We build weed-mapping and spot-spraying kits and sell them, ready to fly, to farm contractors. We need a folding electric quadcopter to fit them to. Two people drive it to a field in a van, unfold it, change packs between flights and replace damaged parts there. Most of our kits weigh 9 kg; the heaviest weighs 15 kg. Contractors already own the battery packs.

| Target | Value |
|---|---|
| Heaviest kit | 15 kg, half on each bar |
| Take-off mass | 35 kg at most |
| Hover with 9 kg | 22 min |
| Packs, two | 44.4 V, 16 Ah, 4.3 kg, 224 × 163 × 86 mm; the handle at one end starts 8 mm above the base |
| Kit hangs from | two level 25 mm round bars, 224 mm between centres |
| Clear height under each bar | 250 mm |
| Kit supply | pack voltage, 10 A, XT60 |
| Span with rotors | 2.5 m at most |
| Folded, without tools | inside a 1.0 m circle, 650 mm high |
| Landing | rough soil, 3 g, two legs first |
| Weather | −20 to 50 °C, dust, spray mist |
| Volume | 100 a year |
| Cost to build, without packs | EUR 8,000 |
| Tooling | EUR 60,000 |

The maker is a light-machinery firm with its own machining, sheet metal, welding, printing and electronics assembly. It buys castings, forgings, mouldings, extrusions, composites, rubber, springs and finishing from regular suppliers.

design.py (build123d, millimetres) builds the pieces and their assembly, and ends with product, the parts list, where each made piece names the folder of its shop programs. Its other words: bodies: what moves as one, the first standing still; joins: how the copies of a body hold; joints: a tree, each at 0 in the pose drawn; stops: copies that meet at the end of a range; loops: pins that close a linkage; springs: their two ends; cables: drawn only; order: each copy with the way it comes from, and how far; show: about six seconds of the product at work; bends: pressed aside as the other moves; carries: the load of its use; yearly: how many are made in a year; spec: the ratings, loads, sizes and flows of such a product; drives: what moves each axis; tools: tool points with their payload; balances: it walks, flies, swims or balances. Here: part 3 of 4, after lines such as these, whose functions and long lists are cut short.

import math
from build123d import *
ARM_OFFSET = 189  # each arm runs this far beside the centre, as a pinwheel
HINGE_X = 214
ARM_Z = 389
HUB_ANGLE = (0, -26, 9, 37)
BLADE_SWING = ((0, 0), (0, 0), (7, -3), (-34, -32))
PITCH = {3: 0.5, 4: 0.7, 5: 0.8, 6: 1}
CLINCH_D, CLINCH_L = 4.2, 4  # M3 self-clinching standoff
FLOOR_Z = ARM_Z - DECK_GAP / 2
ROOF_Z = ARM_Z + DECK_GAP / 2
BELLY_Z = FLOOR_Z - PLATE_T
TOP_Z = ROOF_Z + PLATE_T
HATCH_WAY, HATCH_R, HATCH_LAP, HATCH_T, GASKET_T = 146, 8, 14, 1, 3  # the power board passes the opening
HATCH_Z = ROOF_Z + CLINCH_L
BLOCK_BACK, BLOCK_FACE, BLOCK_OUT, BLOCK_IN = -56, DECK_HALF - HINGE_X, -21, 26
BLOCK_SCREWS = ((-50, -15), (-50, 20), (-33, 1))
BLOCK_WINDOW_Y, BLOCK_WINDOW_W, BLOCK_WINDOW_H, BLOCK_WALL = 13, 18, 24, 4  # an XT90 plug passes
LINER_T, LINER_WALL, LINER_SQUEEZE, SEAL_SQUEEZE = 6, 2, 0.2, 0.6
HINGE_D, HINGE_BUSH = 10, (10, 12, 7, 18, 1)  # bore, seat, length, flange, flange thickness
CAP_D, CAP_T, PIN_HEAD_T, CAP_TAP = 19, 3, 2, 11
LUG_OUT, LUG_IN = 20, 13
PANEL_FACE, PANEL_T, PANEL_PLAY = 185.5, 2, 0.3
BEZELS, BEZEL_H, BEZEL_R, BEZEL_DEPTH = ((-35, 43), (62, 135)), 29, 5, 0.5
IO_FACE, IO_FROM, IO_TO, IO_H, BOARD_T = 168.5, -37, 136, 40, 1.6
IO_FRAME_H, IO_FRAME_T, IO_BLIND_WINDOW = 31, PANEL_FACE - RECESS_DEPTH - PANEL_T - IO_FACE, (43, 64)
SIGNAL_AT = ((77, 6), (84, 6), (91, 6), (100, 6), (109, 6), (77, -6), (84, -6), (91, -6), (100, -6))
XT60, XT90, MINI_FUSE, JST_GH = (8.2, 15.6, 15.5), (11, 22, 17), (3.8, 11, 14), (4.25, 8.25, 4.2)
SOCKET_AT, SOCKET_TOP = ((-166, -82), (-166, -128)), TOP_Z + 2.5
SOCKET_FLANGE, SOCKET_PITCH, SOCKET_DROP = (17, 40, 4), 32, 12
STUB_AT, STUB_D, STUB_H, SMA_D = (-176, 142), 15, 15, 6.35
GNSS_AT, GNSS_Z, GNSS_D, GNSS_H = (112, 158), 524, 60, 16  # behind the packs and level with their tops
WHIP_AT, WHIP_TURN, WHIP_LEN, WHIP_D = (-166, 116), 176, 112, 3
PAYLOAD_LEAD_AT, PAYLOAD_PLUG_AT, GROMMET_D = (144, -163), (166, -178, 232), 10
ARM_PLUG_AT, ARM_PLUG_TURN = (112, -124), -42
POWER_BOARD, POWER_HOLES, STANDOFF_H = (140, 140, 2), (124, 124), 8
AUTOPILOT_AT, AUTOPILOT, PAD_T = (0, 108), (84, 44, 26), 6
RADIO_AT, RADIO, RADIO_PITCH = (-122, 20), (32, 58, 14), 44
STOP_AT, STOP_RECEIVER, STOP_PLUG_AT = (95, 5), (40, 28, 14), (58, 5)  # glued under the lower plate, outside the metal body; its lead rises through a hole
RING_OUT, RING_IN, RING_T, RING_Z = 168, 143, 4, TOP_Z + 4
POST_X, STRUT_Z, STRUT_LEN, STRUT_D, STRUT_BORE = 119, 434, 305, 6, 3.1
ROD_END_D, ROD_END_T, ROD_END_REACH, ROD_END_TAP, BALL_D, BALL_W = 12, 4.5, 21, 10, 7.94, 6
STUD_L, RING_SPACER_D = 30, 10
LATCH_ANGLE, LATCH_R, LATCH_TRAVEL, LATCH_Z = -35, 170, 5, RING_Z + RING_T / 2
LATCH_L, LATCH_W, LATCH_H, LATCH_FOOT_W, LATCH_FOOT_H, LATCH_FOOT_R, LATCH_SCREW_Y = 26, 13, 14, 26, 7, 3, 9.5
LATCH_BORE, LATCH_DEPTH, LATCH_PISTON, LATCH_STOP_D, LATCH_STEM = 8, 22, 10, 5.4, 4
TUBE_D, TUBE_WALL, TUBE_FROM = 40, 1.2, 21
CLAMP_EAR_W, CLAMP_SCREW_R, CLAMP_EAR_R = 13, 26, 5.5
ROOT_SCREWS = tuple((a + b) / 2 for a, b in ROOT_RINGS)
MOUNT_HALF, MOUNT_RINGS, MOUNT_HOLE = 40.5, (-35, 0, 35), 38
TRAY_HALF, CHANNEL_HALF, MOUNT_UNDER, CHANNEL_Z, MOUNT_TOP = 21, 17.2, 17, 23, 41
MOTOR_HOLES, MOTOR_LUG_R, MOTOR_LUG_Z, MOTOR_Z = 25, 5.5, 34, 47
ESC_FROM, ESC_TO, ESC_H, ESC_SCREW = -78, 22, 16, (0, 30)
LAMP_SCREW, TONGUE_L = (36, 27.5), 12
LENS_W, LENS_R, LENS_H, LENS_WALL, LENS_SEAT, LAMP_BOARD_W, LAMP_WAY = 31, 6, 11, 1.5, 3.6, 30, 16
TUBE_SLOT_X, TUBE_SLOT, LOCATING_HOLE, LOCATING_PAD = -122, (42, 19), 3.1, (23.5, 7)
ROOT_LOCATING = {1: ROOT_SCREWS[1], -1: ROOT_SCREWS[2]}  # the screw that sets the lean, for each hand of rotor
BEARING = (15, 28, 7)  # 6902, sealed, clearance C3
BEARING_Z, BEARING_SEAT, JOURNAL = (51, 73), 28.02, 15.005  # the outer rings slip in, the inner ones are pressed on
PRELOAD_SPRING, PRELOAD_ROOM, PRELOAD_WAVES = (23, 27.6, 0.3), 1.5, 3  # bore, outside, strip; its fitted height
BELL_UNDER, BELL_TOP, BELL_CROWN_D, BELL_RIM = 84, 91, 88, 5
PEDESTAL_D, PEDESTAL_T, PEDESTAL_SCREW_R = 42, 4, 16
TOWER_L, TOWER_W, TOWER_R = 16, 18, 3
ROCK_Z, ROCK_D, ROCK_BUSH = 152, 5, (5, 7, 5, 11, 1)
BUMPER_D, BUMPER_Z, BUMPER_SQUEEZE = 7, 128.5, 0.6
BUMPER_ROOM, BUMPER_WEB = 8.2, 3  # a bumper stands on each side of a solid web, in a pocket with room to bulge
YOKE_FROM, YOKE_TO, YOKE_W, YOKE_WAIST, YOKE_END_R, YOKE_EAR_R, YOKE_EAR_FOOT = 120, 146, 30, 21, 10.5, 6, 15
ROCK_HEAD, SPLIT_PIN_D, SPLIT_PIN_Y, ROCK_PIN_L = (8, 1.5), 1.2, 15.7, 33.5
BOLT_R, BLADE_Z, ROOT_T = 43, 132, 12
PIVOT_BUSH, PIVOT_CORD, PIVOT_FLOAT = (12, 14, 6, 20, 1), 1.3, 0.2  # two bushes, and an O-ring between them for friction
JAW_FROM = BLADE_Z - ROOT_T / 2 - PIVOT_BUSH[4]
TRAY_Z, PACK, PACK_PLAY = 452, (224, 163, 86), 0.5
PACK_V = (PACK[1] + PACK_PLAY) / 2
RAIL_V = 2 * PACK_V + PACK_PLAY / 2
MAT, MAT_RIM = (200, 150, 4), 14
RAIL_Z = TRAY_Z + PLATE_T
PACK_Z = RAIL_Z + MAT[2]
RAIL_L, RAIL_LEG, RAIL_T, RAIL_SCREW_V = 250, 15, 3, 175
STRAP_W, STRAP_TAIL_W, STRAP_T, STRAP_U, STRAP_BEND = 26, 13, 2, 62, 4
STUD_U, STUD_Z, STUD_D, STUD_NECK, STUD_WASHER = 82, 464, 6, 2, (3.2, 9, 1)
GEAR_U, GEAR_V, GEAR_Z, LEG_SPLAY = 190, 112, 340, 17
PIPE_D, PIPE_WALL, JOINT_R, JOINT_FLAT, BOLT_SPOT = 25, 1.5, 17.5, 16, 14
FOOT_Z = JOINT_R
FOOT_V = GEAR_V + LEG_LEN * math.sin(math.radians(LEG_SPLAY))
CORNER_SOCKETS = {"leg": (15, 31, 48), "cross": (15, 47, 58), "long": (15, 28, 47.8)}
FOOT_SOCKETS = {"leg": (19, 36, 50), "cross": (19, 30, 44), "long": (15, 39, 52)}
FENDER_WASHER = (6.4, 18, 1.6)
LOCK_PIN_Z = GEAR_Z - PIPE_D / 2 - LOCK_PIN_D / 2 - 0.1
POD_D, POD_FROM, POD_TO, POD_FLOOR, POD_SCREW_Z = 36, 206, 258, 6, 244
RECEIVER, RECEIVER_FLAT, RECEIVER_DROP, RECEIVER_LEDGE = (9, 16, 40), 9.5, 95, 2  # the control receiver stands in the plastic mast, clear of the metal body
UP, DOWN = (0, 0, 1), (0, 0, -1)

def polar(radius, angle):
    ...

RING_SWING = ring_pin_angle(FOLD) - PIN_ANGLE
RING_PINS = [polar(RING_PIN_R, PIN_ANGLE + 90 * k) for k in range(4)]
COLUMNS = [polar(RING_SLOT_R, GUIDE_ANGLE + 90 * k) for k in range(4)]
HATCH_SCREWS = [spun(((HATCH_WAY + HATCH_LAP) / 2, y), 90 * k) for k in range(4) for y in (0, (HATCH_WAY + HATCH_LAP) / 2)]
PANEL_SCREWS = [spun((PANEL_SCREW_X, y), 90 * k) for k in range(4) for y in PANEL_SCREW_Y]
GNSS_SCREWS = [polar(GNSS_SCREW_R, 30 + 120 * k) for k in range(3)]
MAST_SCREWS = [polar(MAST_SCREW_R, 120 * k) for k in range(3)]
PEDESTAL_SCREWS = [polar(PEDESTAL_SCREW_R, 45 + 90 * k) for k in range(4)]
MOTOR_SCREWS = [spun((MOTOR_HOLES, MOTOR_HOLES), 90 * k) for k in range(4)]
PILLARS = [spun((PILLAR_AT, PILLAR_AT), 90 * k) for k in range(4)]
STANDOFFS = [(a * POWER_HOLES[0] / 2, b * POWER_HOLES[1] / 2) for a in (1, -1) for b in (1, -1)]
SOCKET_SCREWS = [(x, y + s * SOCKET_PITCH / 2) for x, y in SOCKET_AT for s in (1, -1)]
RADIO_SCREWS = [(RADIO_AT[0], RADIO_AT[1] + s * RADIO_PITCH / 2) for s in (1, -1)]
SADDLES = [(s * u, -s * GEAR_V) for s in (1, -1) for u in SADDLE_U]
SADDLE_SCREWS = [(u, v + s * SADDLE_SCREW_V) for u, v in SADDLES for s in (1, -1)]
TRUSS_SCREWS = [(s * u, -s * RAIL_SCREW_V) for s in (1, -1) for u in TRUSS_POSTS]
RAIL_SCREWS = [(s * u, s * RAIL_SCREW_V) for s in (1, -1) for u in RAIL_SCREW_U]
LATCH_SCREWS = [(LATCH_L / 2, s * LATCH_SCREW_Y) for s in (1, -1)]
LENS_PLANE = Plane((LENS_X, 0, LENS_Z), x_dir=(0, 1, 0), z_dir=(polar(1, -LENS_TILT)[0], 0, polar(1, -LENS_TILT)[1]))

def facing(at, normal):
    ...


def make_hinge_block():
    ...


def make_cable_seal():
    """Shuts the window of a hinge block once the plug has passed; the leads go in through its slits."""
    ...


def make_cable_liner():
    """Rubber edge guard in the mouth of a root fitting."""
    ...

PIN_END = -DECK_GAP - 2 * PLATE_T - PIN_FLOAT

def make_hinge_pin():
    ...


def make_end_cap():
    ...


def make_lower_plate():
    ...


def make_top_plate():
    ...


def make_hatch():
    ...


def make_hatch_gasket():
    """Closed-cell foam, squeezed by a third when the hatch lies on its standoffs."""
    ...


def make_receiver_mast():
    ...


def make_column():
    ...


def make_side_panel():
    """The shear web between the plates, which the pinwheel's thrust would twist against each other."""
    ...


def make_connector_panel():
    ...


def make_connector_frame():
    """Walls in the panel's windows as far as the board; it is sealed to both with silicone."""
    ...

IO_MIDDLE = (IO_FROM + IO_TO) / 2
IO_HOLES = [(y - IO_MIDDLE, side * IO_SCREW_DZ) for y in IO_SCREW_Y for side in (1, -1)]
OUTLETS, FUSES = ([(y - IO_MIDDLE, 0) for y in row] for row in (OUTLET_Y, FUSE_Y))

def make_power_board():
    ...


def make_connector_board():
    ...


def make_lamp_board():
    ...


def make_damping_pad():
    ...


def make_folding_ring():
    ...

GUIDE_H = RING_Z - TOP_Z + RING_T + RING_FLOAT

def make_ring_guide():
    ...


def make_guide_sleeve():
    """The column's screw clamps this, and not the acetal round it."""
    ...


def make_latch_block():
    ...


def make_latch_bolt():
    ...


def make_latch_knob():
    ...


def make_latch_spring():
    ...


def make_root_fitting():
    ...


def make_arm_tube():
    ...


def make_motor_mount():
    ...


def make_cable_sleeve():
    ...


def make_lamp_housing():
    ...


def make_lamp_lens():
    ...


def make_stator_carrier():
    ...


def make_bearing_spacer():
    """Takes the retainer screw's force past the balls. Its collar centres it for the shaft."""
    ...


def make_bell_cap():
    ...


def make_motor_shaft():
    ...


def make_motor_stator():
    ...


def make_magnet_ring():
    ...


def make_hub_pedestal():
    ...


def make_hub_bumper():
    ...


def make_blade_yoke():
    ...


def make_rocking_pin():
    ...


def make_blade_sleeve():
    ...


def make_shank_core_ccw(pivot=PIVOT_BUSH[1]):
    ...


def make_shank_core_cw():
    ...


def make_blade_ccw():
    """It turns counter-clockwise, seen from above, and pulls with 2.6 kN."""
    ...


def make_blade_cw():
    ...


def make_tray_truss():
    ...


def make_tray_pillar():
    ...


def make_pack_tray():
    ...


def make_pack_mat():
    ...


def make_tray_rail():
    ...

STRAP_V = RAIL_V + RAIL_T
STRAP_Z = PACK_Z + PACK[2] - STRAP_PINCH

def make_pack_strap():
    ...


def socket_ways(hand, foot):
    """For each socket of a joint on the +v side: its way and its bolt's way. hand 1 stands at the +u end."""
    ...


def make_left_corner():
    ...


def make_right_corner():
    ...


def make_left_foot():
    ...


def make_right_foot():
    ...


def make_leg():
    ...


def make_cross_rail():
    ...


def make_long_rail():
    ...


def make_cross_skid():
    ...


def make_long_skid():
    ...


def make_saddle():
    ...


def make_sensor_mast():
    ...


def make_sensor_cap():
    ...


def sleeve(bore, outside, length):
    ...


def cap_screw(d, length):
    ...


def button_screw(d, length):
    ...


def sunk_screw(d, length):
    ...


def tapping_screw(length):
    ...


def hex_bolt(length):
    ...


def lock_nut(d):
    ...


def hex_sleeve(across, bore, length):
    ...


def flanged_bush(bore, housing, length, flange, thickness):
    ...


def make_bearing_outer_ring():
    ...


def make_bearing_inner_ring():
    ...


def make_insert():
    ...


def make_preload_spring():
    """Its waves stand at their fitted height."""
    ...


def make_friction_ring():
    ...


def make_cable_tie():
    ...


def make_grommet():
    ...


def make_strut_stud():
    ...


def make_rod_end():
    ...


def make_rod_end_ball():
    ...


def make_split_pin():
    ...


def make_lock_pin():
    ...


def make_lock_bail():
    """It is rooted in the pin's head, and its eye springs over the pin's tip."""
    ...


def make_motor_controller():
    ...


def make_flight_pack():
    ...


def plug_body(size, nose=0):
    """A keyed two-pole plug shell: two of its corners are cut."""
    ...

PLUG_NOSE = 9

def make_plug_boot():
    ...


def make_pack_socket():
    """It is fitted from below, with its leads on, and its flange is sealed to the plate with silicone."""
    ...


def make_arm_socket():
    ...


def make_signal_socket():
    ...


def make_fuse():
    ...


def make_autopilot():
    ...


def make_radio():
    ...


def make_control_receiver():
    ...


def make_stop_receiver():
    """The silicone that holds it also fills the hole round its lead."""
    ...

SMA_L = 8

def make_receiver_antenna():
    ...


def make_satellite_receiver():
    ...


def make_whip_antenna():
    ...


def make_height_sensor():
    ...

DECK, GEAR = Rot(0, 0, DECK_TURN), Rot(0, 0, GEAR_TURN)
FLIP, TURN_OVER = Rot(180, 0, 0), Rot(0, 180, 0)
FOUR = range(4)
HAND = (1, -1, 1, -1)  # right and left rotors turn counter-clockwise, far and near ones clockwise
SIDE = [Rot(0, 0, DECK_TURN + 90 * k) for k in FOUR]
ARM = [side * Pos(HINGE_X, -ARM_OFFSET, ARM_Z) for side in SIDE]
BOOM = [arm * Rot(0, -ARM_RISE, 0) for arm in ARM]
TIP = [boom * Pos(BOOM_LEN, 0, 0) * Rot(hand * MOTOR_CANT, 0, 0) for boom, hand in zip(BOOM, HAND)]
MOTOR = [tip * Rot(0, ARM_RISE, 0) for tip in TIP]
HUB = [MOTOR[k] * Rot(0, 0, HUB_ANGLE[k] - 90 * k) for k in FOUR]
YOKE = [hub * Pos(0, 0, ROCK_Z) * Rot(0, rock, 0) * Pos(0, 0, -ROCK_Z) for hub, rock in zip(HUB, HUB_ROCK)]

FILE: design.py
JAW = [yoke * Rot(0, 0, 180 * j) * Pos(BOLT_R, 0, 0) for yoke in YOKE for j in (0, 1)]
BLADE = [JAW[2 * k + j] * Pos(0, 0, BLADE_Z) * Rot(0, 0, BLADE_SWING[k][j]) for k in FOUR for j in (0, 1)]
STRUT_ANGLE = math.degrees(math.atan2(RING_PINS[0][1] + ARM_OFFSET, RING_PINS[0][0] - HINGE_X - POST_X))
STRUT = [side * Pos(HINGE_X + POST_X, -ARM_OFFSET, STRUT_Z) * Rot(0, 0, STRUT_ANGLE) for side in SIDE]
STRUT_ENDS = [strut * end for strut in STRUT for end in (Location(), Pos(STRUT_LEN, 0, 0) * Rot(0, 0, 180))]
LATCH = Rot(0, 0, LATCH_ANGLE) * Pos(LATCH_R, 0, LATCH_Z)
IO_BOARD = SIDE[3] * Plane((IO_FACE - BOARD_T, IO_MIDDLE, ARM_Z), x_dir=(0, 1, 0), z_dir=(1, 0, 0)).location
LENS = [tip * LENS_PLANE.location for tip in TIP]
PACKS = [GEAR * Pos(0, side * PACK_V, PACK_Z) for side in (1, -1)]
HALVES = [GEAR * Rot(0, 0, turn) for turn in (0, 180)]  # the gear and the tray repeat after half a turn
TO_X, TO_Y = Rot(0, 90, 0), Rot(-90, 0, 0)
LOCK_PINS = [GEAR * Pos(u, v, LOCK_PIN_Z) * Rot(0, 0, 0 if v > 0 else 180) * TO_Y for u, v in SADDLES]
ARM_PLUGS = [side * Plane((*ARM_PLUG_AT, FLOOR_Z + XT90[0] / 2), x_dir=DOWN, z_dir=(*polar(1, ARM_PLUG_TURN), 0)).location for side in SIDE]
LEAD_BEND, LEAD_LIFT = (-166, 12, 494), 35  # the unplugged lead swings about where it leaves the pack
LOOSE_PLUG = GEAR * facing((-255, 12, 402), (-0.55, 0.45, -0.7))
PAYLOAD_PLUG = DECK * Pos(PAYLOAD_PLUG_AT) * Rot(0, 0, 55)

# gear joints, by (half, hand): their centres
CORNERS = {(h, hand): HALVES[h] * Pos(hand * GEAR_U, GEAR_V, GEAR_Z) for h in (0, 1) for hand in (1, -1)}
FEET = {(h, hand): HALVES[h] * Pos(hand * GEAR_U, FOOT_V, FOOT_Z) for h in (0, 1) for hand in (1, -1)}
# each cross bolt: its joint, its socket, and its place with z along the bolt
GEAR_BOLTS = [
    ((foot, *key), name, joint * facing(way * (FOOT_SOCKETS if foot else CORNER_SOCKETS)[name][1], across))
    for foot, joints in ((False, CORNERS), (True, FEET)) for key, joint in joints.items() for name, (way, across) in socket_ways(key[1], foot).items()
]
WASHERED = [not joint[0] and name != "long" for joint, name, _ in GEAR_BOLTS]


def each(frames, *places):
    return [frame * place for frame in frames for place in places]


def above(points, z):
    return [Pos(x, y, z) for x, y in points]


def below(points, z):
    return [Pos(x, y, z) * FLIP for x, y in points]


def pipe_place(start, way, across):
    return Plane(start, x_dir=across, z_dir=way).location


ARM_PLACES = {
    "Hinge block": ARM,
    "Lower block screw": each(ARM, *below(BLOCK_SCREWS, BELLY_Z - ARM_Z)),
    "Upper block screw": each(ARM, *above(BLOCK_SCREWS, TOP_Z - ARM_Z)),
    "Cable seal": each(ARM, Plane((BLOCK_BACK, BLOCK_WINDOW_Y, 0), x_dir=(0, 1, 0), z_dir=(1, 0, 0)).location),
    "Cable liner": each(BOOM, Pos(TUBE_FROM - LINER_T, 0, 0) * TO_X),
    "Arm socket": ARM_PLUGS,
    "Arm plug": ARM_PLUGS,
    "Hinge pin": each(ARM, Pos(0, 0, TOP_Z - ARM_Z)),
    "Hinge cap": each(ARM, Pos(0, 0, TOP_Z + PIN_END - ARM_Z) * FLIP),
    "Hinge cap screw": each(ARM, Pos(0, 0, TOP_Z + PIN_END - ARM_Z - CAP_T) * FLIP),
    "Hinge bush": each(ARM, Pos(0, 0, LUG_OUT), Pos(0, 0, -LUG_OUT) * FLIP),
    "Root fitting": BOOM,
    "Root clamp screw": each(BOOM, *[Pos(x, -CLAMP_SCREW_R, CLAMP_EAR_W / 2) for x in ROOT_SCREWS]),
    "Root locating screw": [boom * Pos(ROOT_LOCATING[hand], LOCATING_PAD[0], 0) * TO_Y for boom, hand in zip(BOOM, HAND)],
    "Arm tube": TIP,
    "Cable sleeve": TIP,
    "Motor mount": TIP,
    "Mount clamp screw": each(TIP, *[Pos(x, CLAMP_EAR_W / 2, -CLAMP_SCREW_R) * TO_Y for x in MOUNT_RINGS]),
    "Locating screw": each(TIP, Pos(0, LOCATING_PAD[0], 0) * TO_Y),
    "Motor controller": TIP,
    "Controller screw": each(TIP, *[facing((ESC_SCREW[0], s * TRAY_HALF, ESC_SCREW[1]), (0, s, 0)) for s in (1, -1)]),
    "Lamp housing": TIP,
    "Lamp screw": each(TIP, *[facing((LAMP_SCREW[0], s * TRAY_HALF, LAMP_SCREW[1]), (0, s, 0)) for s in (1, -1)]),
    "Lamp board": each(LENS, Pos(0, 0, -LENS_SEAT)),
    "Lamp lens": each(LENS, Pos(0, 0, BOARD_T - LENS_SEAT)),
    "Motor screw": each(MOTOR, *below(MOTOR_SCREWS, MOTOR_LUG_Z)),
    "Stator carrier": MOTOR,
    "Motor stator": MOTOR,
    "Bearing outer ring": each(MOTOR, *[Pos(0, 0, z) for z in BEARING_Z]),
    "Bearing inner ring": each(MOTOR, *[Pos(0, 0, z) for z in BEARING_Z]),
    "Preload spring": each(MOTOR, Pos(0, 0, BEARING_Z[1] - PRELOAD_ROOM)),
    "Bearing spacer": each(HUB, Pos(0, 0, BEARING_Z[0] + BEARING[2])),
    "Magnet ring": HUB,
    "Bell cap": HUB,
    "Motor shaft": HUB,
    "Shaft retainer": each(HUB, Pos(0, 0, BEARING_Z[0]) * FLIP),
    "Retainer screw": each(HUB, Pos(0, 0, BEARING_Z[0] - CAP_T) * FLIP),
    "Hub pedestal": HUB,
    "Pedestal screw": each(HUB, *above(PEDESTAL_SCREWS, BELL_TOP + PEDESTAL_T)),
    "Hub bush": each(HUB, *[facing((0, s * TOWER_W / 2, ROCK_Z), (0, s, 0)) for s in (1, -1)]),
    "Hub bumper": each(HUB, *[facing((s * BUMPER_WEB / 2, 0, BUMPER_Z), (s, 0, 0)) for s in (1, -1)]),
    "Blade yoke": YOKE,
    "Rocking pin": each(YOKE, Pos(0, YOKE_W / 2, ROCK_Z) * TO_Y),
    "Split pin": each(YOKE, Pos(0, -SPLIT_PIN_Y, ROCK_Z)),
    "Blade sleeve": each(JAW, Pos(0, 0, JAW_FROM)),
    "Blade bush": each(BLADE, Pos(0, 0, ROOT_T / 2), Pos(0, 0, -ROOT_T / 2) * FLIP),
    "Friction ring": BLADE,
    "Blade bolt": each(JAW, Pos(0, 0, YOKE_TO)),
    "Blade nut": each(JAW, Pos(0, 0, YOKE_FROM) * FLIP),
    "Strut tube": each(STRUT, Pos(ROD_END_REACH, 0, 0) * TO_X),
    "Strut stud": each(STRUT_ENDS, Pos(ROD_END_REACH - ROD_END_TAP + 2 + STUD_L, 0, 0) * TO_X),
    "Rod end": STRUT_ENDS,
    "Rod end ball": STRUT_ENDS,
    "Post screw": each(STRUT, Pos(0, 0, BALL_W / 2)),
    "Ring screw": each(STRUT, Pos(STRUT_LEN, 0, BALL_W / 2)),
    "Ring spacer": each(STRUT, Pos(STRUT_LEN, 0, RING_Z + RING_T - STRUT_Z)),
}
AT = {
    **ARM_PLACES,
    **{f"{name} {turning}": [at for i, at in enumerate(BLADE) if HAND[i // 2] == hand] for name in ("Blade", "Shank core") for turning, hand in (("CCW", 1), ("CW", -1))},
    "Lower plate": [DECK * Pos(0, 0, BELLY_Z)],
    "Top plate": [DECK * Pos(0, 0, ROOF_Z)],
    "Hatch standoff": each([DECK], *above(HATCH_SCREWS, ROOF_Z)),
    "Hatch gasket": [DECK * Pos(0, 0, (TOP_Z + HATCH_Z - GASKET_T) / 2)],
    "Hatch": [DECK * Pos(0, 0, HATCH_Z)],
    "Hatch screw": each([DECK], *above(HATCH_SCREWS, HATCH_Z + HATCH_T)),
    "Column": each([DECK], *above(COLUMNS, FLOOR_Z)),
    "Column screw": each([DECK], *below(COLUMNS, BELLY_Z)),
    "Side panel": each(SIDE[:3], Pos(0, 0, FLOOR_Z)),
    "Connector panel": [SIDE[3] * Pos(0, 0, FLOOR_Z)],
    "Panel screw": each([DECK], *below(PANEL_SCREWS, BELLY_Z), *above(PANEL_SCREWS, TOP_Z)),
    "Connector frame": [IO_BOARD * Pos(0, 0, BOARD_T)],
    "Connector board": [IO_BOARD],
    "Connector board screw": each([IO_BOARD], *above(IO_HOLES, BOARD_T + IO_FRAME_T + PANEL_T - BEZEL_DEPTH)),
    "Connector board nut": each([IO_BOARD], *below(IO_HOLES, 0)),
    "Power outlet": each([IO_BOARD], *[at * Rot(0, 0, 180) for at in above(OUTLETS, BOARD_T)]),
    "Outlet fuse": each([IO_BOARD], *above(FUSES, BOARD_T)),
    "Signal socket": each([IO_BOARD], *[Pos(y - IO_MIDDLE, z, BOARD_T) for y, z in SIGNAL_AT]),
    "Power board": [DECK * Pos(0, 0, FLOOR_Z + STANDOFF_H)],
    "Standoff": each([DECK], *above(STANDOFFS, FLOOR_Z)),
    "Standoff screw": each([DECK], *below(STANDOFFS, BELLY_Z)),
    "Power board screw": each([DECK], *above(STANDOFFS, FLOOR_Z + STANDOFF_H + POWER_BOARD[2])),
    "Damping pad": [DECK * Pos(*AUTOPILOT_AT, FLOOR_Z)],
    "Autopilot": [DECK * Pos(*AUTOPILOT_AT, FLOOR_Z + PAD_T)],
    "Telemetry radio": [DECK * Pos(*RADIO_AT, FLOOR_Z)],
    "Control receiver": [DECK * Pos(RECEIVER[0] / 2 - RECEIVER_FLAT, 0, BELLY_Z - RECEIVER_DROP)],
    "Stop receiver": [DECK * Pos(*STOP_AT, BELLY_Z)],
    "Radio screw": each([DECK], *below(RADIO_SCREWS, BELLY_Z)),

    "Whip antenna": [DECK * Pos(*WHIP_AT, BELLY_Z) * Rot(0, 0, WHIP_TURN)],
    "Receiver antenna": [DECK * Pos(*STUB_AT, TOP_Z)],
    "Antenna nut": each([DECK], *above([WHIP_AT], FLOOR_Z), *below([STUB_AT], ROOF_Z)),
    "Receiver mast": [DECK * Pos(*GNSS_AT, TOP_Z)],
    "Satellite receiver": [DECK * Pos(*GNSS_AT, GNSS_Z)],
    "Grommet": [DECK * Pos(*PAYLOAD_LEAD_AT, BELLY_Z), Pos(0, 0, BELLY_Z), DECK * Pos(*GNSS_AT, ROOF_Z)],
    "Cable tie": [DECK * Pos(*PAYLOAD_LEAD_AT, FLOOR_Z + 1.5)],
    "Payload plug": [PAYLOAD_PLUG * Pos(0, 0, XT60[2]) * TURN_OVER],
    "Plug boot": [PAYLOAD_PLUG * Pos(0, 0, XT60[2])],
    "Pack socket": each([DECK], *above(SOCKET_AT, ROOF_Z)),
    "Socket screw": each([DECK], *above(SOCKET_SCREWS, TOP_Z)),
    "Pack plug": [DECK * Pos(*SOCKET_AT[0], SOCKET_TOP), LOOSE_PLUG * Pos(0, 0, XT90[2]) * TURN_OVER],
    "Folding ring": [DECK * Pos(0, 0, RING_Z)],
    "Ring guide": each([DECK], *above(COLUMNS, TOP_Z)),
    "Guide sleeve": each([DECK], *above(COLUMNS, TOP_Z)),
    "Guide washer": each([DECK], *above(COLUMNS, TOP_Z + GUIDE_H)),
    "Guide screw": each([DECK], *above(COLUMNS, TOP_Z + GUIDE_H + 1)),
    "Latch block": [LATCH],
    "Latch screw": each([LATCH], *below(LATCH_SCREWS, ROOF_Z - LATCH_Z)),
    "Latch bolt": [LATCH * TO_X],
    "Latch spring": [LATCH * Pos(LATCH_PISTON, 0, 0) * TO_X],
    "Latch knob": [LATCH * Pos(LATCH_L, 0, 0) * TO_X],
    "Tray truss": each(HALVES, Pos(0, -RAIL_SCREW_V, TOP_Z)),
    "Truss screw": each([GEAR], *below(TRUSS_SCREWS, ROOF_Z)),
    "Tray pillar": each([GEAR], *above(PILLARS, TOP_Z)),
    "Pillar screw": each([GEAR], *below(PILLARS, ROOF_Z)),
    "Pack tray": [GEAR * Pos(0, 0, TRAY_Z)],
    "Tray screw": each([GEAR], *above(PILLARS, RAIL_Z)),
    "Tray rail": each(HALVES, Pos(0, RAIL_V, RAIL_Z)),
    "Rail screw": each([GEAR], *above(RAIL_SCREWS, RAIL_Z + RAIL_T)),
    "Rail nut": each([GEAR], *below(RAIL_SCREWS[2::3], TRAY_Z)),
    "Pack mat": each(PACKS, Pos(0, 0, -MAT[2])),
    "Flight pack": PACKS,
    "Pack strap": each(HALVES, Pos(STRAP_U, 0, STRAP_Z)),
    **{
        name: each(HALVES, *[Pos(s * STUD_U, STRAP_V + out, STUD_Z) * TO_Y for s in (1, -1)])
        for name, out in (("Stud spacer", 0), ("Stud washer", STUD_NECK), ("Stud screw", STUD_NECK + STUD_WASHER[2]))
    },
    "Left corner": [CORNERS[0, 1], CORNERS[1, 1]],
    "Green corner": [CORNERS[0, -1]],
    "Right corner": [CORNERS[1, -1]],
    "Left foot": [FEET[0, 1], FEET[1, 1]],
    "Right foot": [FEET[0, -1], FEET[1, -1]],
    "Leg": [foot * pipe_place((0, 0, 0), socket_ways(1, True)["leg"][0], (1, 0, 0)) for foot in FEET.values()],
    "Cross rail": each(HALVES, pipe_place((GEAR_U, -GEAR_V, GEAR_Z), (0, 1, 0), (1, 0, 0))),
    "Cross skid": each(HALVES, pipe_place((GEAR_U, -FOOT_V, FOOT_Z), (0, 1, 0), (1, 0, 0))),
    "Long rail": each(HALVES, pipe_place((-GEAR_U, GEAR_V, GEAR_Z), (1, 0, 0), (0, 1, 0))),
    "Long skid": each(HALVES, pipe_place((-GEAR_U, FOOT_V, FOOT_Z), (1, 0, 0), (0, 1, 0))),
    "Gear bolt": [at * Pos(0, 0, JOINT_FLAT + FENDER_WASHER[2] * washer) for (_, _, at), washer in zip(GEAR_BOLTS, WASHERED)],
    "Gear washer": [at * Pos(0, 0, JOINT_FLAT) for (_, _, at), washer in zip(GEAR_BOLTS, WASHERED) if washer],
    "Gear nut": [at * Pos(0, 0, -JOINT_FLAT) * FLIP for _, _, at in GEAR_BOLTS],
    "Green saddle": each([GEAR], *above(SADDLES[:1], GEAR_Z)),
    "Saddle": each([GEAR], *above(SADDLES[1:], GEAR_Z)),
    "Saddle insert": each([GEAR], *above(SADDLE_SCREWS, BELLY_Z)),
    "Saddle screw": each([GEAR], *above(SADDLE_SCREWS, FLOOR_Z)),
    "Lock pin": LOCK_PINS,
    "Lock bail": LOCK_PINS,
    "Sensor mast": [DECK * Pos(0, 0, BELLY_Z)],
    "Mast insert": each([DECK], *above(MAST_SCREWS, BELLY_Z)) + each([DECK * Pos(GNSS_AT)], *below(GNSS_SCREWS, TOP_Z)),
    "Mast screw": each([DECK], *above(MAST_SCREWS, FLOOR_Z)) + each([DECK * Pos(GNSS_AT)], *below(GNSS_SCREWS, ROOF_Z)),
    "Sensor cap": [DECK],
    "Sensor cap screw": [DECK * facing((-POD_D / 2, 0, POD_SCREW_Z), (-1, 0, 0))],
    "Height sensor": [Pos(0, 0, POD_FROM)],
}


def copies(name, part):
    return [place * part for place in AT[name]]


if __name__ == "__main__":
    assembly = Compound(children=[
        *copies("Lower plate", make_lower_plate()),  # Lower plate
        *copies("Top plate", make_top_plate()),  # Top plate
        *copies("Hatch", make_hatch()),  # Hatch
        *copies("Hatch gasket", make_hatch_gasket()),  # Hatch gasket
        *copies("Receiver mast", make_receiver_mast()),  # Receiver mast
        *copies("Column", make_column()),  # Column
        *copies("Hinge block", make_hinge_block()),  # Hinge block
        *copies("Cable seal", make_cable_seal()),  # Cable seal
        *copies("Cable liner", make_cable_liner()),  # Cable liner
        *copies("Hinge pin", make_hinge_pin()),  # Hinge pin
        *copies("Hinge cap", make_end_cap()),  # Hinge cap
        *copies("Side panel", make_side_panel()),  # Side panel
        *copies("Connector panel", make_connector_panel()),  # Connector panel
        *copies("Connector frame", make_connector_frame()),  # Connector frame
        *copies("Power board", make_power_board()),  # Power board
        *copies("Connector board", make_connector_board()),  # Connector board
        *copies("Lamp board", make_lamp_board()),  # Lamp board
        *copies("Damping pad", make_damping_pad()),  # Damping pad
        *copies("Folding ring", make_folding_ring()),  # Folding ring
        *copies("Ring guide", make_ring_guide()),  # Ring guide
        *copies("Guide sleeve", make_guide_sleeve()),  # Guide sleeve
        *copies("Latch block", make_latch_block()),  # Latch block
        *copies("Latch bolt", make_latch_bolt()),  # Latch bolt
        *copies("Latch knob", make_latch_knob()),  # Latch knob
        *copies("Latch spring", make_latch_spring()),  # Latch spring
        *copies("Root fitting", make_root_fitting()),  # Root fitting
        *copies("Arm tube", make_arm_tube()),  # Arm tube
        *copies("Cable sleeve", make_cable_sleeve()),  # Cable sleeve
        *copies("Motor mount", make_motor_mount()),  # Motor mount
        *copies("Lamp housing", make_lamp_housing()),  # Lamp housing
        *copies("Lamp lens", make_lamp_lens()),  # Lamp lens
        *copies("Stator carrier", make_stator_carrier()),  # Stator carrier
        *copies("Bearing spacer", make_bearing_spacer()),  # Bearing spacer
        *copies("Bell cap", make_bell_cap()),  # Bell cap
        *copies("Motor shaft", make_motor_shaft()),  # Motor shaft
        *copies("Shaft retainer", make_end_cap()),  # Shaft retainer
        *copies("Hub pedestal", make_hub_pedestal()),  # Hub pedestal
        *copies("Hub bumper", make_hub_bumper()),  # Hub bumper
        *copies("Blade yoke", make_blade_yoke()),  # Blade yoke
        *copies("Rocking pin", make_rocking_pin()),  # Rocking pin
        *copies("Blade sleeve", make_blade_sleeve()),  # Blade sleeve
        *copies("Blade CCW", make_blade_ccw()),  # Blade CCW
        *copies("Blade CW", make_blade_cw()),  # Blade CW
        *copies("Shank core CCW", make_shank_core_ccw()),  # Shank core CCW
        *copies("Shank core CW", make_shank_core_cw()),  # Shank core CW
        *copies("Tray truss", make_tray_truss()),  # Tray truss
        *copies("Tray pillar", make_tray_pillar()),  # Tray pillar
        *copies("Pack tray", make_pack_tray()),  # Pack tray
        *copies("Tray rail", make_tray_rail()),  # Tray rail
        *copies("Pack mat", make_pack_mat()),  # Pack mat
        *copies("Pack strap", make_pack_strap()),  # Pack strap
        *copies("Left corner", make_left_corner()),  # Left corner
        *copies("Right corner", make_right_corner()),  # Right corner
        *copies("Green corner", make_right_corner()),  # Green corner
        *copies("Left foot", make_left_foot()),  # Left foot
        *copies("Right foot", make_right_foot()),  # Right foot
        *copies("Leg", make_leg()),  # Leg
        *copies("Cross rail", make_cross_rail()),  # Cross rail
        *copies("Long rail", make_long_rail()),  # Long rail
        *copies("Cross skid", make_cross_skid()),  # Cross skid
        *copies("Long skid", make_long_skid()),  # Long skid
        *copies("Saddle", make_saddle()),  # Saddle
        *copies("Green saddle", make_saddle()),  # Green saddle
        *copies("Sensor mast", make_sensor_mast()),  # Sensor mast
        *copies("Sensor cap", make_sensor_cap()),  # Sensor cap
        *copies("Lower block screw", button_screw(4, 10)),  # Lower block screw
        *copies("Upper block screw", button_screw(4, 10)),  # Upper block screw
        *copies("Hinge cap screw", sunk_screw(4, 12)),  # Hinge cap screw
        *copies("Root clamp screw", cap_screw(3, 12)),  # Root clamp screw
        *copies("Root locating screw", button_screw(3, 5)),  # Root locating screw
        *copies("Mount clamp screw", cap_screw(3, 12)),  # Mount clamp screw
        *copies("Locating screw", button_screw(3, 5)),  # Locating screw
        *copies("Controller screw", button_screw(3, 8)),  # Controller screw
        *copies("Lamp screw", tapping_screw(13)),  # Lamp screw
        *copies("Motor screw", cap_screw(4, 20)),  # Motor screw
        *copies("Retainer screw", sunk_screw(4, 12)),  # Retainer screw
        *copies("Pedestal screw", button_screw(3, 10)),  # Pedestal screw
        *copies("Blade bolt", sunk_screw(5, 35)),  # Blade bolt
        *copies("Post screw", button_screw(3, 12)),  # Post screw
        *copies("Ring screw", button_screw(3, 16)),  # Ring screw
        *copies("Panel screw", button_screw(3, 8)),  # Panel screw
        *copies("Hatch screw", button_screw(3, 5)),  # Hatch screw
        *copies("Column screw", button_screw(4, 10)),  # Column screw
        *copies("Connector board screw", button_screw(3, 20)),  # Connector board screw
        *copies("Standoff screw", button_screw(3, 5)),  # Standoff screw
        *copies("Power board screw", button_screw(3, 5)),  # Power board screw
        *copies("Radio screw", button_screw(3, 5)),  # Radio screw
        *copies("Socket screw", button_screw(3, 6)),  # Socket screw
        *copies("Guide screw", button_screw(4, 20)),  # Guide screw
        *copies("Latch screw", button_screw(3, 8)),  # Latch screw
        *copies("Truss screw", button_screw(3, 8)),  # Truss screw
        *copies("Pillar screw", button_screw(4, 10)),  # Pillar screw
        *copies("Tray screw", button_screw(4, 10)),  # Tray screw
        *copies("Rail screw", button_screw(3, 10)),  # Rail screw
        *copies("Stud screw", button_screw(3, 6)),  # Stud screw
        *copies("Saddle screw", button_screw(4, 10)),  # Saddle screw
        *copies("Mast screw", button_screw(4, 10)),  # Mast screw
        *copies("Sensor cap screw", tapping_screw(9.5)),  # Sensor cap screw
        *copies("Gear bolt", hex_bolt(45)),  # Gear bolt
        *copies("Gear nut", lock_nut(6)),  # Gear nut
        *copies("Blade nut", lock_nut(5)),  # Blade nut
        *copies("Connector board nut", lock_nut(3)),  # Connector board nut
        *copies("Rail nut", lock_nut(3)),  # Rail nut
        *copies("Saddle insert", make_insert()),  # Saddle insert
        *copies("Mast insert", make_insert()),  # Mast insert
        *copies("Hatch standoff", sleeve(3, CLINCH_D, CLINCH_L)),  # Hatch standoff
        *copies("Cable tie", make_cable_tie()),  # Cable tie
        *copies("Strut stud", make_strut_stud()),  # Strut stud
        *copies("Friction ring", make_friction_ring()),  # Friction ring
        *copies("Preload spring", make_preload_spring()),  # Preload spring
        *copies("Bearing outer ring", make_bearing_outer_ring()),  # Bearing outer ring
        *copies("Bearing inner ring", make_bearing_inner_ring()),  # Bearing inner ring
        *copies("Blade bush", flanged_bush(*PIVOT_BUSH)),  # Blade bush
        *copies("Gear washer", sleeve(*FENDER_WASHER)),  # Gear washer
        *copies("Guide washer", sleeve(4.3, 12, 1)),  # Guide washer
        *copies("Stud washer", sleeve(*STUD_WASHER)),  # Stud washer
        *copies("Stud spacer", sleeve(3.2, STUD_D, STUD_NECK)),  # Stud spacer
        *copies("Ring spacer", sleeve(3.2, RING_SPACER_D, STRUT_Z - BALL_W / 2 - RING_Z - RING_T)),  # Ring spacer
        *copies("Standoff", hex_sleeve(5.5, 3, STANDOFF_H)),  # Standoff
        *copies("Antenna nut", hex_sleeve(8, SMA_D, 2)),  # Antenna nut
        *copies("Hinge bush", flanged_bush(*HINGE_BUSH)),  # Hinge bush
        *copies("Hub bush", flanged_bush(*ROCK_BUSH)),  # Hub bush
        *copies("Grommet", make_grommet()),  # Grommet
        *copies("Split pin", make_split_pin()),  # Split pin
        *copies("Strut tube", sleeve(STRUT_BORE, STRUT_D, STRUT_LEN - 2 * ROD_END_REACH)),  # Strut tube
        *copies("Rod end", make_rod_end()),  # Rod end
        *copies("Rod end ball", make_rod_end_ball()),  # Rod end ball
        *copies("Lock pin", make_lock_pin()),  # Lock pin
        *copies("Lock bail", make_lock_bail()),  # Lock bail
        *copies("Motor stator", make_motor_stator()),  # Motor stator
        *copies("Magnet ring", make_magnet_ring()),  # Magnet ring
        *copies("Motor controller", make_motor_controller()),  # Motor controller
        *copies("Flight pack", make_flight_pack()),  # Flight pack
        *copies("Pack plug", plug_body(XT90, PLUG_NOSE)),  # Pack plug
        *copies("Pack socket", make_pack_socket()),  # Pack socket
        *copies("Arm socket", make_arm_socket()),  # Arm socket
        *copies("Arm plug", plug_body(XT90, PLUG_NOSE)),  # Arm plug
        *copies("Payload plug", plug_body(XT60)),  # Payload plug
        *copies("Plug boot", make_plug_boot()),  # Plug boot
        *copies("Power outlet", plug_body(XT60)),  # Power outlet
        *copies("Outlet fuse", make_fuse()),  # Outlet fuse
        *copies("Signal socket", make_signal_socket()),  # Signal socket
        *copies("Autopilot", make_autopilot()),  # Autopilot
        *copies("Telemetry radio", make_radio()),  # Telemetry radio
        *copies("Control receiver", make_control_receiver()),  # Control receiver
        *copies("Stop receiver", make_stop_receiver()),  # Stop receiver
        *copies("Receiver antenna", make_receiver_antenna()),  # Receiver antenna
        *copies("Satellite receiver", make_satellite_receiver()),  # Satellite receiver
        *copies("Whip antenna", make_whip_antenna()),  # Whip antenna
        *copies("Height sensor", make_height_sensor()),  # Height sensor
    ])


# ================================================================ the product
ALU, HARD_ALU, STAINLESS = "aluminium 6061-T6", "aluminium 7075-T6", "stainless steel 303"
PIN_STEEL = "stainless steel 420"  # turned from bar that comes quenched and tempered
BLACK_METAL, BLACK_PLASTIC, GREEN_PLASTIC, YELLOW = "#232324 anodised", "#202021 plastic", "#0a8a48 plastic", "#e6a21c plastic"
DARK_STEEL, BRIGHT = "#2b2b2c zinc flake", "zinc steel"
LOCKED = f"{DARK_STEEL} with a nylon locking patch"


def made(folder, material, finish):
    return {"folder": folder, "material": material, "finish": finish}


def hardware(name, finish=DARK_STEEL):
    return {"bought": name, "finish": finish}


def thread(male, d, start, end):
    return {"male": male, "d": d, "pitch": PITCH.get(d, 0.706), "from": start, "to": end}


def unit(name, material, finish, grams, *threads):
    return {"bought": name, "material": material, "finish": finish, "grams": grams, **({"threads": threads} if threads else {})}


MOTOR_KIT = "frameless brushless outrunner motor, stator 94 x 16, 36 slots, 42 poles, 115 KV, 44.4 V, 100 A lasting, 130 A peak"
RADIO_THREADS = [thread(False, 3, (0, s * RADIO_PITCH / 2, 0), (0, s * RADIO_PITCH / 2, 6)) for s in (1, -1)]
SOCKET_THREADS = [thread(False, 3, (0, s * SOCKET_PITCH / 2, 0), (0, s * SOCKET_PITCH / 2, -SOCKET_FLANGE[2])) for s in (1, -1)]
PIECES = {
    "Lower plate": made("lower_plate", ALU, BLACK_METAL),
    "Top plate": made("top_plate", ALU, BLACK_METAL),
    "Hatch": made("hatch", ALU, BLACK_METAL),
    "Hatch gasket": made("hatch_gasket", "foam", "dark grey foam"),
    "Receiver mast": made("receiver_mast", "ASA", BLACK_PLASTIC),
    "Column": made("column", ALU, BLACK_METAL),
    "Hinge block": made("hinge_block", ALU, BLACK_METAL),
    "Cable seal": made("cable_seal", "rubber EPDM", "black rubber"),
    "Cable liner": made("cable_liner", "rubber EPDM", "black rubber"),
    "Hinge pin": made("hinge_pin", PIN_STEEL, "stainless steel"),
    "Hinge cap": made("end_cap", HARD_ALU, BLACK_METAL),
    "Side panel": made("side_panel", ALU, BLACK_METAL),
    "Connector panel": made("connector_panel", ALU, BLACK_METAL),
    "Connector frame": made("connector_frame", "ASA", BLACK_PLASTIC),
    "Power board": made("power_board", "FR4", "green plastic"),
    "Connector board": made("connector_board", "FR4", BLACK_PLASTIC),
    "Lamp board": made("lamp_board", "FR4", "white plastic"),
    "Damping pad": made("damping_pad", "foam", "dark grey foam"),
    "Folding ring": made("folding_ring", ALU, BLACK_METAL),
    "Ring guide": made("ring_guide", "acetal (POM)", BLACK_PLASTIC),
    "Guide sleeve": made("guide_sleeve", STAINLESS, "stainless steel"),
    "Latch block": made("latch_block", ALU, "#c0281e anodised"),
    "Latch bolt": made("latch_bolt", STAINLESS, "stainless steel"),
    "Latch knob": made("latch_knob", STAINLESS, "stainless steel"),
    "Latch spring": made("latch_spring", "stainless steel 304", "stainless steel"),
    "Root fitting": made("root_fitting", ALU, BLACK_METAL),
    "Arm tube": made("arm_tube", ALU, BLACK_METAL),
    "Cable sleeve": made("cable_sleeve", "ASA", BLACK_PLASTIC),
    "Motor mount": made("motor_mount", ALU, BLACK_METAL),
    "Lamp housing": made("lamp_housing", "ASA", BLACK_PLASTIC),
    "Lamp lens": made("lamp_lens", "PETG", "#f4938c plastic"),
    "Stator carrier": made("stator_carrier", ALU, BLACK_METAL),
    "Bearing spacer": made("bearing_spacer", ALU, BLACK_METAL),
    "Bell cap": made("bell_cap", ALU, BLACK_METAL),
    "Motor shaft": made("motor_shaft", STAINLESS, "stainless steel"),
    "Shaft retainer": made("end_cap", HARD_ALU, BLACK_METAL),
    "Hub pedestal": made("hub_pedestal", HARD_ALU, BLACK_METAL),
    "Hub bumper": made("hub_bumper", "rubber EPDM", "black rubber"),
    "Blade yoke": made("blade_yoke", HARD_ALU, BLACK_METAL),
    "Rocking pin": made("rocking_pin", PIN_STEEL, "stainless steel"),
    "Blade sleeve": made("blade_sleeve", STAINLESS, "stainless steel"),
    "Blade CCW": made("blade_ccw", "PA6-GF30", "#333130 plastic"),
    "Blade CW": made("blade_cw", "PA6-GF30", "#333130 plastic"),
    "Shank core CCW": made("shank_core_ccw", "PA6-GF30", "#333130 plastic"),
    "Shank core CW": made("shank_core_cw", "PA6-GF30", "#333130 plastic"),
    "Tray truss": made("tray_truss", ALU, BLACK_METAL),
    "Tray pillar": made("tray_pillar", ALU, BLACK_METAL),
    "Pack tray": made("pack_tray", "aluminium 5052-H32", BLACK_METAL),
    "Tray rail": made("tray_rail", ALU, BLACK_METAL),
    "Pack mat": made("pack_mat", "foam", "dark grey foam"),
    "Pack strap": made("pack_strap", "rubber EPDM", "#55565a rubber"),
    "Left corner": made("left_corner", "ASA", BLACK_PLASTIC),
    "Right corner": made("right_corner", "ASA", BLACK_PLASTIC),
    "Green corner": made("right_corner", "ASA", GREEN_PLASTIC),
    "Left foot": made("left_foot", "ASA", BLACK_PLASTIC),
    "Right foot": made("right_foot", "ASA", BLACK_PLASTIC),
    "Leg": made("leg", ALU, BLACK_METAL),
    "Cross rail": made("cross_rail", ALU, BLACK_METAL),
    "Long rail": made("long_rail", ALU, BLACK_METAL),
    "Cross skid": made("cross_skid", ALU, BLACK_METAL),
    "Long skid": made("long_skid", ALU, BLACK_METAL),
    "Saddle": made("saddle", "ASA", BLACK_PLASTIC),
    "Green saddle": made("saddle", "ASA", GREEN_PLASTIC),
    "Sensor mast": made("sensor_mast", "ASA", BLACK_PLASTIC),
    "Sensor cap": made("sensor_cap", "ASA", BLACK_PLASTIC),
    "Lower block screw": hardware("ISO7380 M4x10", LOCKED),
    "Upper block screw": hardware("ISO7380 M4x10", LOCKED),
    "Hinge cap screw": hardware("ISO10642 M4x12", LOCKED),
    "Root clamp screw": hardware("ISO4762 M3x12", LOCKED),
    "Root locating screw": hardware("ISO7380 M3x5", LOCKED),
    "Mount clamp screw": hardware("ISO4762 M3x12", LOCKED),
    "Locating screw": hardware("ISO7380 M3x5", BRIGHT),
    "Controller screw": hardware("ISO7380 M3x8", LOCKED),
    "Lamp screw": hardware("TAPPING 2.9x13"),
    "Motor screw": hardware("ISO4762 M4x20", LOCKED),
    "Retainer screw": hardware("ISO10642 M4x12", LOCKED),
    "Pedestal screw": hardware("ISO7380 M3x10", LOCKED),
    "Blade bolt": hardware("ISO10642 M5x35", LOCKED),
    "Post screw": hardware("ISO7380 M3x12", LOCKED),
    "Ring screw": hardware("ISO7380 M3x16", LOCKED),
    "Panel screw": hardware("ISO7380 M3x8", LOCKED),
    "Hatch screw": hardware("ISO7380 M3x5", LOCKED),
    "Column screw": hardware("ISO7380 M4x10", LOCKED),
    "Connector board screw": hardware("ISO7380 M3x20", BRIGHT),
    "Standoff screw": hardware("ISO7380 M3x5", LOCKED),
    "Power board screw": hardware("ISO7380 M3x5", LOCKED),
    "Radio screw": hardware("ISO7380 M3x5", LOCKED),
    "Socket screw": hardware("ISO7380 M3x6", LOCKED),
    "Guide screw": hardware("ISO7380 M4x20", LOCKED),
    "Latch screw": hardware("ISO7380 M3x8", LOCKED),
    "Truss screw": hardware("ISO7380 M3x8", LOCKED),
    "Pillar screw": hardware("ISO7380 M4x10", LOCKED),
    "Tray screw": hardware("ISO7380 M4x10", LOCKED),
    "Rail screw": hardware("ISO7380 M3x10", LOCKED),
    "Stud screw": hardware("ISO7380 M3x6", LOCKED),
    "Saddle screw": hardware("ISO7380 M4x10", LOCKED),
    "Mast screw": hardware("ISO7380 M4x10", LOCKED),
    "Sensor cap screw": hardware("TAPPING 2.9x9.5"),
    "Gear bolt": hardware("ISO4017 M6x45", BRIGHT),
    "Gear nut": hardware("ISO7040 M6", BRIGHT),
    "Blade nut": hardware("ISO7040 M5"),
    "Connector board nut": hardware("ISO10511 M3"),
    "Rail nut": hardware("ISO10511 M3"),
    "Saddle insert": {"bought": "INSERT M4x8"},
    "Mast insert": {"bought": "INSERT M4x8"},
    "Hatch standoff": {"bought": "STANDOFF M3x4"},
    "Cable tie": {**unit("cable tie 2.5 wide, closed and trimmed", "PA6", BLACK_PLASTIC, 0.1), "flexible": True},
    "Strut stud": {"bought": "ROD M3x30"},
    "Friction ring": hardware("ORING 12x1.3", "black rubber"),
    "Preload spring": {**unit("wave spring for a 28 mm bearing, 23 x 27.6 x 0.3, 2.5 free, 50 N at 1.5", "spring steel", DARK_STEEL, 0.4), "flexible": True},
    "Bearing outer ring": {"bought": "BEARING 6902"},
    "Bearing inner ring": {"bought": "BEARING 6902"},
    "Blade bush": unit("flanged plain bush 12 x 14 x 6, flange 20, plastic", "filled pa6 with solid lubricant", "dark grey plastic", 0.5),
    "Gear washer": unit("large washer ISO7093 M6, 18 x 1.6, zinc steel", "zinc steel", BRIGHT, 2.8),
    "Guide washer": unit("large washer ISO7093 M4, 12 x 1, stainless", "stainless steel", "stainless steel", 0.8),
    "Stud washer": unit("penny washer 3.2 x 9 x 1, stainless", "stainless steel", DARK_STEEL, 0.35),
    "Stud spacer": unit("aluminium round spacer M3 x 2, plain, outside 6", "aluminium", BLACK_METAL, 0.2),
    "Ring spacer": unit("aluminium round spacer M3 x 6, plain, outside 10", "aluminium", BLACK_METAL, 1.1),
    "Standoff": unit("brass hexagon spacer M3 x 8, tapped through", "brass", "brass", 1.3, thread(False, 3, (0, 0, 0), (0, 0, STANDOFF_H))),
    "Antenna nut": unit("SMA panel nut 1/4-36", "brass", "brass", 0.4, thread(False, SMA_D, (0, 0, 0), (0, 0, 2))),
    "Hinge bush": unit("flanged plain bush 10 x 12 x 7, flange 18, steel-backed PTFE", "zinc steel", BRIGHT, 2.5),
    "Hub bush": unit("flanged plain bush 5 x 7 x 5, flange 11, plastic", "filled pa6 with solid lubricant", "dark grey plastic", 0.2),
    "Grommet": unit("rubber grommet for a 10 mm hole, 10 x 7, 2 mm panel", "rubber EPDM", "black rubber", 0.5),
    "Split pin": {**unit("opened split pin ISO1234 1.2 x 18, stainless", "stainless steel", DARK_STEEL, 0.2), "flexible": True},  # its soft legs are bent open and stay so
    "Strut tube": unit("pultruded carbon tube 6 x 3.1, 263 long", "carbon fibre", BLACK_PLASTIC, 8.5),
    "Rod end": unit("miniature rod end M3 with tapped round shank, 2.4 kN", "zinc steel", DARK_STEEL, 4.5, thread(False, 3, (ROD_END_REACH, 0, 0), (ROD_END_REACH - ROD_END_TAP, 0, 0))),
    "Rod end ball": unit("miniature rod end M3 with tapped round shank, 2.4 kN", "bearing steel", "chrome", 1.5),
    "Lock pin": unit("wire-lock pin 6 x 50 with round bail, zinc steel", "zinc steel", BRIGHT, 14),
    "Lock bail": {**unit("wire-lock pin 6 x 50 with round bail, zinc steel", "spring steel", BRIGHT, 4), "flexible": True},
    "Motor stator": unit(MOTOR_KIT, "electrical steel and copper", "copper", 330),
    "Magnet ring": unit(MOTOR_KIT, "steel and neodymium", "#2e2e2e paint", 185),
    "Motor controller": unit("sensorless brushless motor controller 12S 50.4 V, phase current 100 A lasting, 130 A peak, supply current limited to 60 A, CAN, stop input, sealed IP65", "aluminium", "#3a3936 paint", 110, *[thread(False, 3, (ESC_SCREW[0], s * CHANNEL_HALF, ESC_SCREW[1]), (ESC_SCREW[0], s * (CHANNEL_HALF - 6), ESC_SCREW[1])) for s in (1, -1)]),
    "Flight pack": unit("lithium polymer battery 12S 44.4 V 16 Ah 15C, in a hard case with protection board and thermistor", "PC-ABS", "#272727 plastic", 4300),
    "Pack plug": unit("XT90-S anti-spark plug, 90 A", "PA6", YELLOW, 12),
    "Pack socket": unit("XT90 panel socket with tapped flange, 90 A", "PA6", BLACK_PLASTIC, 14, *SOCKET_THREADS),
    "Arm socket": unit("XT90 cable socket, 90 A", "PA6", YELLOW, 8),
    "Arm plug": unit("XT90 cable plug, 90 A", "PA6", YELLOW, 8),
    "Payload plug": unit("XT60 cable plug with boot, 30 A", "PA6", YELLOW, 6),
    "Plug boot": unit("XT60 cable plug with boot, 30 A", "PA6", BLACK_PLASTIC, 0.5),
    "Power outlet": unit("XT60 board socket, upright, 30 A", "PA6", YELLOW, 4),
    "Outlet fuse": unit("mini blade fuse 15 A 58 V, in a board holder", "PA6", "#4a90d0 plastic", 2),
    "Signal socket": unit("JST GH board socket, 4 pins, upright", "PA6", "#dcc9b4 plastic", 0.2),
    "Autopilot": unit("autopilot module with inertial sensors and barometer, two supply inputs, 5 V 3 W", "ABS", BLACK_PLASTIC, 75),
    "Telemetry radio": unit("telemetry radio 900 MHz, 5 V 4 W, with outside antenna", "ABS", BLACK_PLASTIC, 25, *RADIO_THREADS),
    "Control receiver": unit("radio control receiver 2.4 GHz, 5 V 0.5 W, with a built-in antenna and a socket for a second one", "ABS", BLACK_PLASTIC, 7),
    "Stop receiver": unit("radio stop receiver 433 MHz with hand-held transmitter, 5 V 0.3 W, built-in antenna, IP67", "ABS", BLACK_PLASTIC, 20),
    "Receiver antenna": unit("stub antenna 2.4 GHz, SMA bulkhead", "ASA", BLACK_PLASTIC, 8, thread(True, SMA_D, (0, 0, 0), (0, 0, -SMA_L))),
    "Satellite receiver": unit("satellite navigation receiver with patch antenna and compass, CAN, 5 V 0.8 W, IP66", "ASA", BLACK_PLASTIC, 50),
    "Whip antenna": unit("whip antenna 900 MHz, right-angle SMA bulkhead", "TPU", BLACK_PLASTIC, 8, thread(True, SMA_D, (0, 0, 0), (0, 0, SMA_L))),
    "Height sensor": unit("ultrasonic height sensor, 16 mm barrel, 12 V 0.4 W, IP67", "PBT-GF30", BLACK_PLASTIC, 20),
}


def point(frame, *at):
    return [round(v, 4) for v in (frame * Pos(*at)).position]


def way(frame, *direction):
    return [round(v, 6) for v in ((frame * Pos(*direction)).position - frame.position).normalized()]


def every(*names):
    return [f"{name}-{i + 1}" for name in names for i in range(len(AT[name]))]


def of(k, *names):
    """The copies of these pieces that belong to arm k."""
    return [copy for name in names for copy in every(name)[k * len(AT[name]) // 4:(k + 1) * len(AT[name]) // 4]]


def place(copy):
    name, _, number = copy.rpartition("-")
    return AT[name][int(number) - 1]


def blade(k, j, name="Blade"):
    return f"{name} {'CCW' if HAND[k] > 0 else 'CW'}-{k // 2 * 2 + j + 1}"


# ---------------------------------------------------------------- bodies, joints and joins
# hinge pins, rocking pins and lock pins are captive but free to turn; each is counted with the piece that carries it
BODIES = {"frame": ["Lower plate-1"], "ring": every("Folding ring", "Ring spacer", "Ring screw") + every("Rod end ball")[1::2], "latch": every("Latch bolt", "Latch knob"), "loose lead": ["Pack plug-2"]}
JOINS = [
    ["Latch knob-1", "Latch bolt-1", "glue"], ["Damping pad-1", "Lower plate-1", "glue"], ["Autopilot-1", "Damping pad-1", "glue"], ["Height sensor-1", "Sensor cap-1", "glue"],
    ["Hatch gasket-1", "Top plate-1", "glue"], ["Satellite receiver-1", "Receiver mast-1", "glue"], ["Connector frame-1", "Connector panel-1", "glue"], ["Connector frame-1", "Connector board-1", "glue"],
    ["Control receiver-1", "Sensor mast-1", "glue"], ["Stop receiver-1", "Lower plate-1", "glue"],  # neutral-cure silicone
    *[[mat, "Pack tray-1", "glue"] for mat in every("Pack mat")],
    *[[part, "Connector board-1", "solder"] for part in every("Power outlet", "Outlet fuse", "Signal socket")],
    # the knurled inserts are melted in
    *[[insert, saddle, "press"] for insert, saddle in zip(every("Saddle insert"), [s for s in every("Green saddle", "Saddle") for _ in (0, 1)])],
    *[[insert, mast, "press"] for insert, mast in zip(every("Mast insert"), [m for m in every("Sensor mast", "Receiver mast") for _ in MAST_SCREWS])],
    # a lock pin lies loose in its saddle, and the bail's eye springs over the pin's tip behind the saddle
    *[[bail, saddle, "snap"] for bail, saddle in zip(every("Lock bail"), every("Green saddle", "Saddle"))],
    *[[standoff, "Top plate-1", "press"] for standoff in every("Hatch standoff")],  # the sheet flows into their undercuts
    *[[socket, "Lower plate-1", "glue"] for socket in every("Arm socket")],
    *[[plug, socket, "press"] for plug, socket in zip(["Pack plug-1", *every("Arm plug")], ["Pack socket-1", *every("Arm socket")])],  # their sprung contacts hold them
]
# before the arms fold, the latch is drawn, the loose lead is lifted and the blades are laid back along their arms
STOWED = {"latch": LATCH_TRAVEL, "loose lead": LEAD_LIFT}
for k in FOUR:
    turn = (90 - HUB_ANGLE[k] + 90 * k + 90) % 180 - 90
    back = 1 if (HUB_ANGLE[k] - 90 * k + turn) % 360 < 180 else -1
    STOWED |= {f"rotor {k + 1}": turn, f"blade {k + 1}a": 90 * back - BLADE_SWING[k][0], f"blade {k + 1}b": -90 * back - BLADE_SWING[k][1]}
JOINTS = [
    {"name": "latch", "type": "slide", "on": "frame", "moves": "latch", "at": point(LATCH, 0, 0, 0), "axis": way(LATCH, 1, 0, 0), "range": [0, LATCH_TRAVEL]},
    # the unplugged lead is a soft cable that bends all along and every way
    {"name": "loose lead", "type": "hinge", "on": "frame", "moves": "loose lead", "at": point(GEAR, *LEAD_BEND), "axis": way(GEAR, 0, 1, 0), "slack": True},
    {"name": "fold", "type": "hinge", "on": "frame", "moves": "ring", "at": [0, 0, RING_Z], "axis": UP, "range": [0, RING_SWING], "after": STOWED, "holds_by": ["Latch bolt-1", "Folding ring-1"]},
]
STOPS = [
    {"joint": "latch", "at": 0, "between": ["Latch knob-1", "Latch block-1"]}, {"joint": "latch", "at": LATCH_TRAVEL, "between": ["Latch bolt-1", "Latch block-1"]},
    {"joint": "fold", "at": 0, "between": ["Root fitting-1", "Hinge block-1"]}, {"joint": "fold", "at": RING_SWING, "between": ["Folding ring-1", "Ring guide-1"]},
]
LOOPS, DRIVES, BENDS = [], [], []
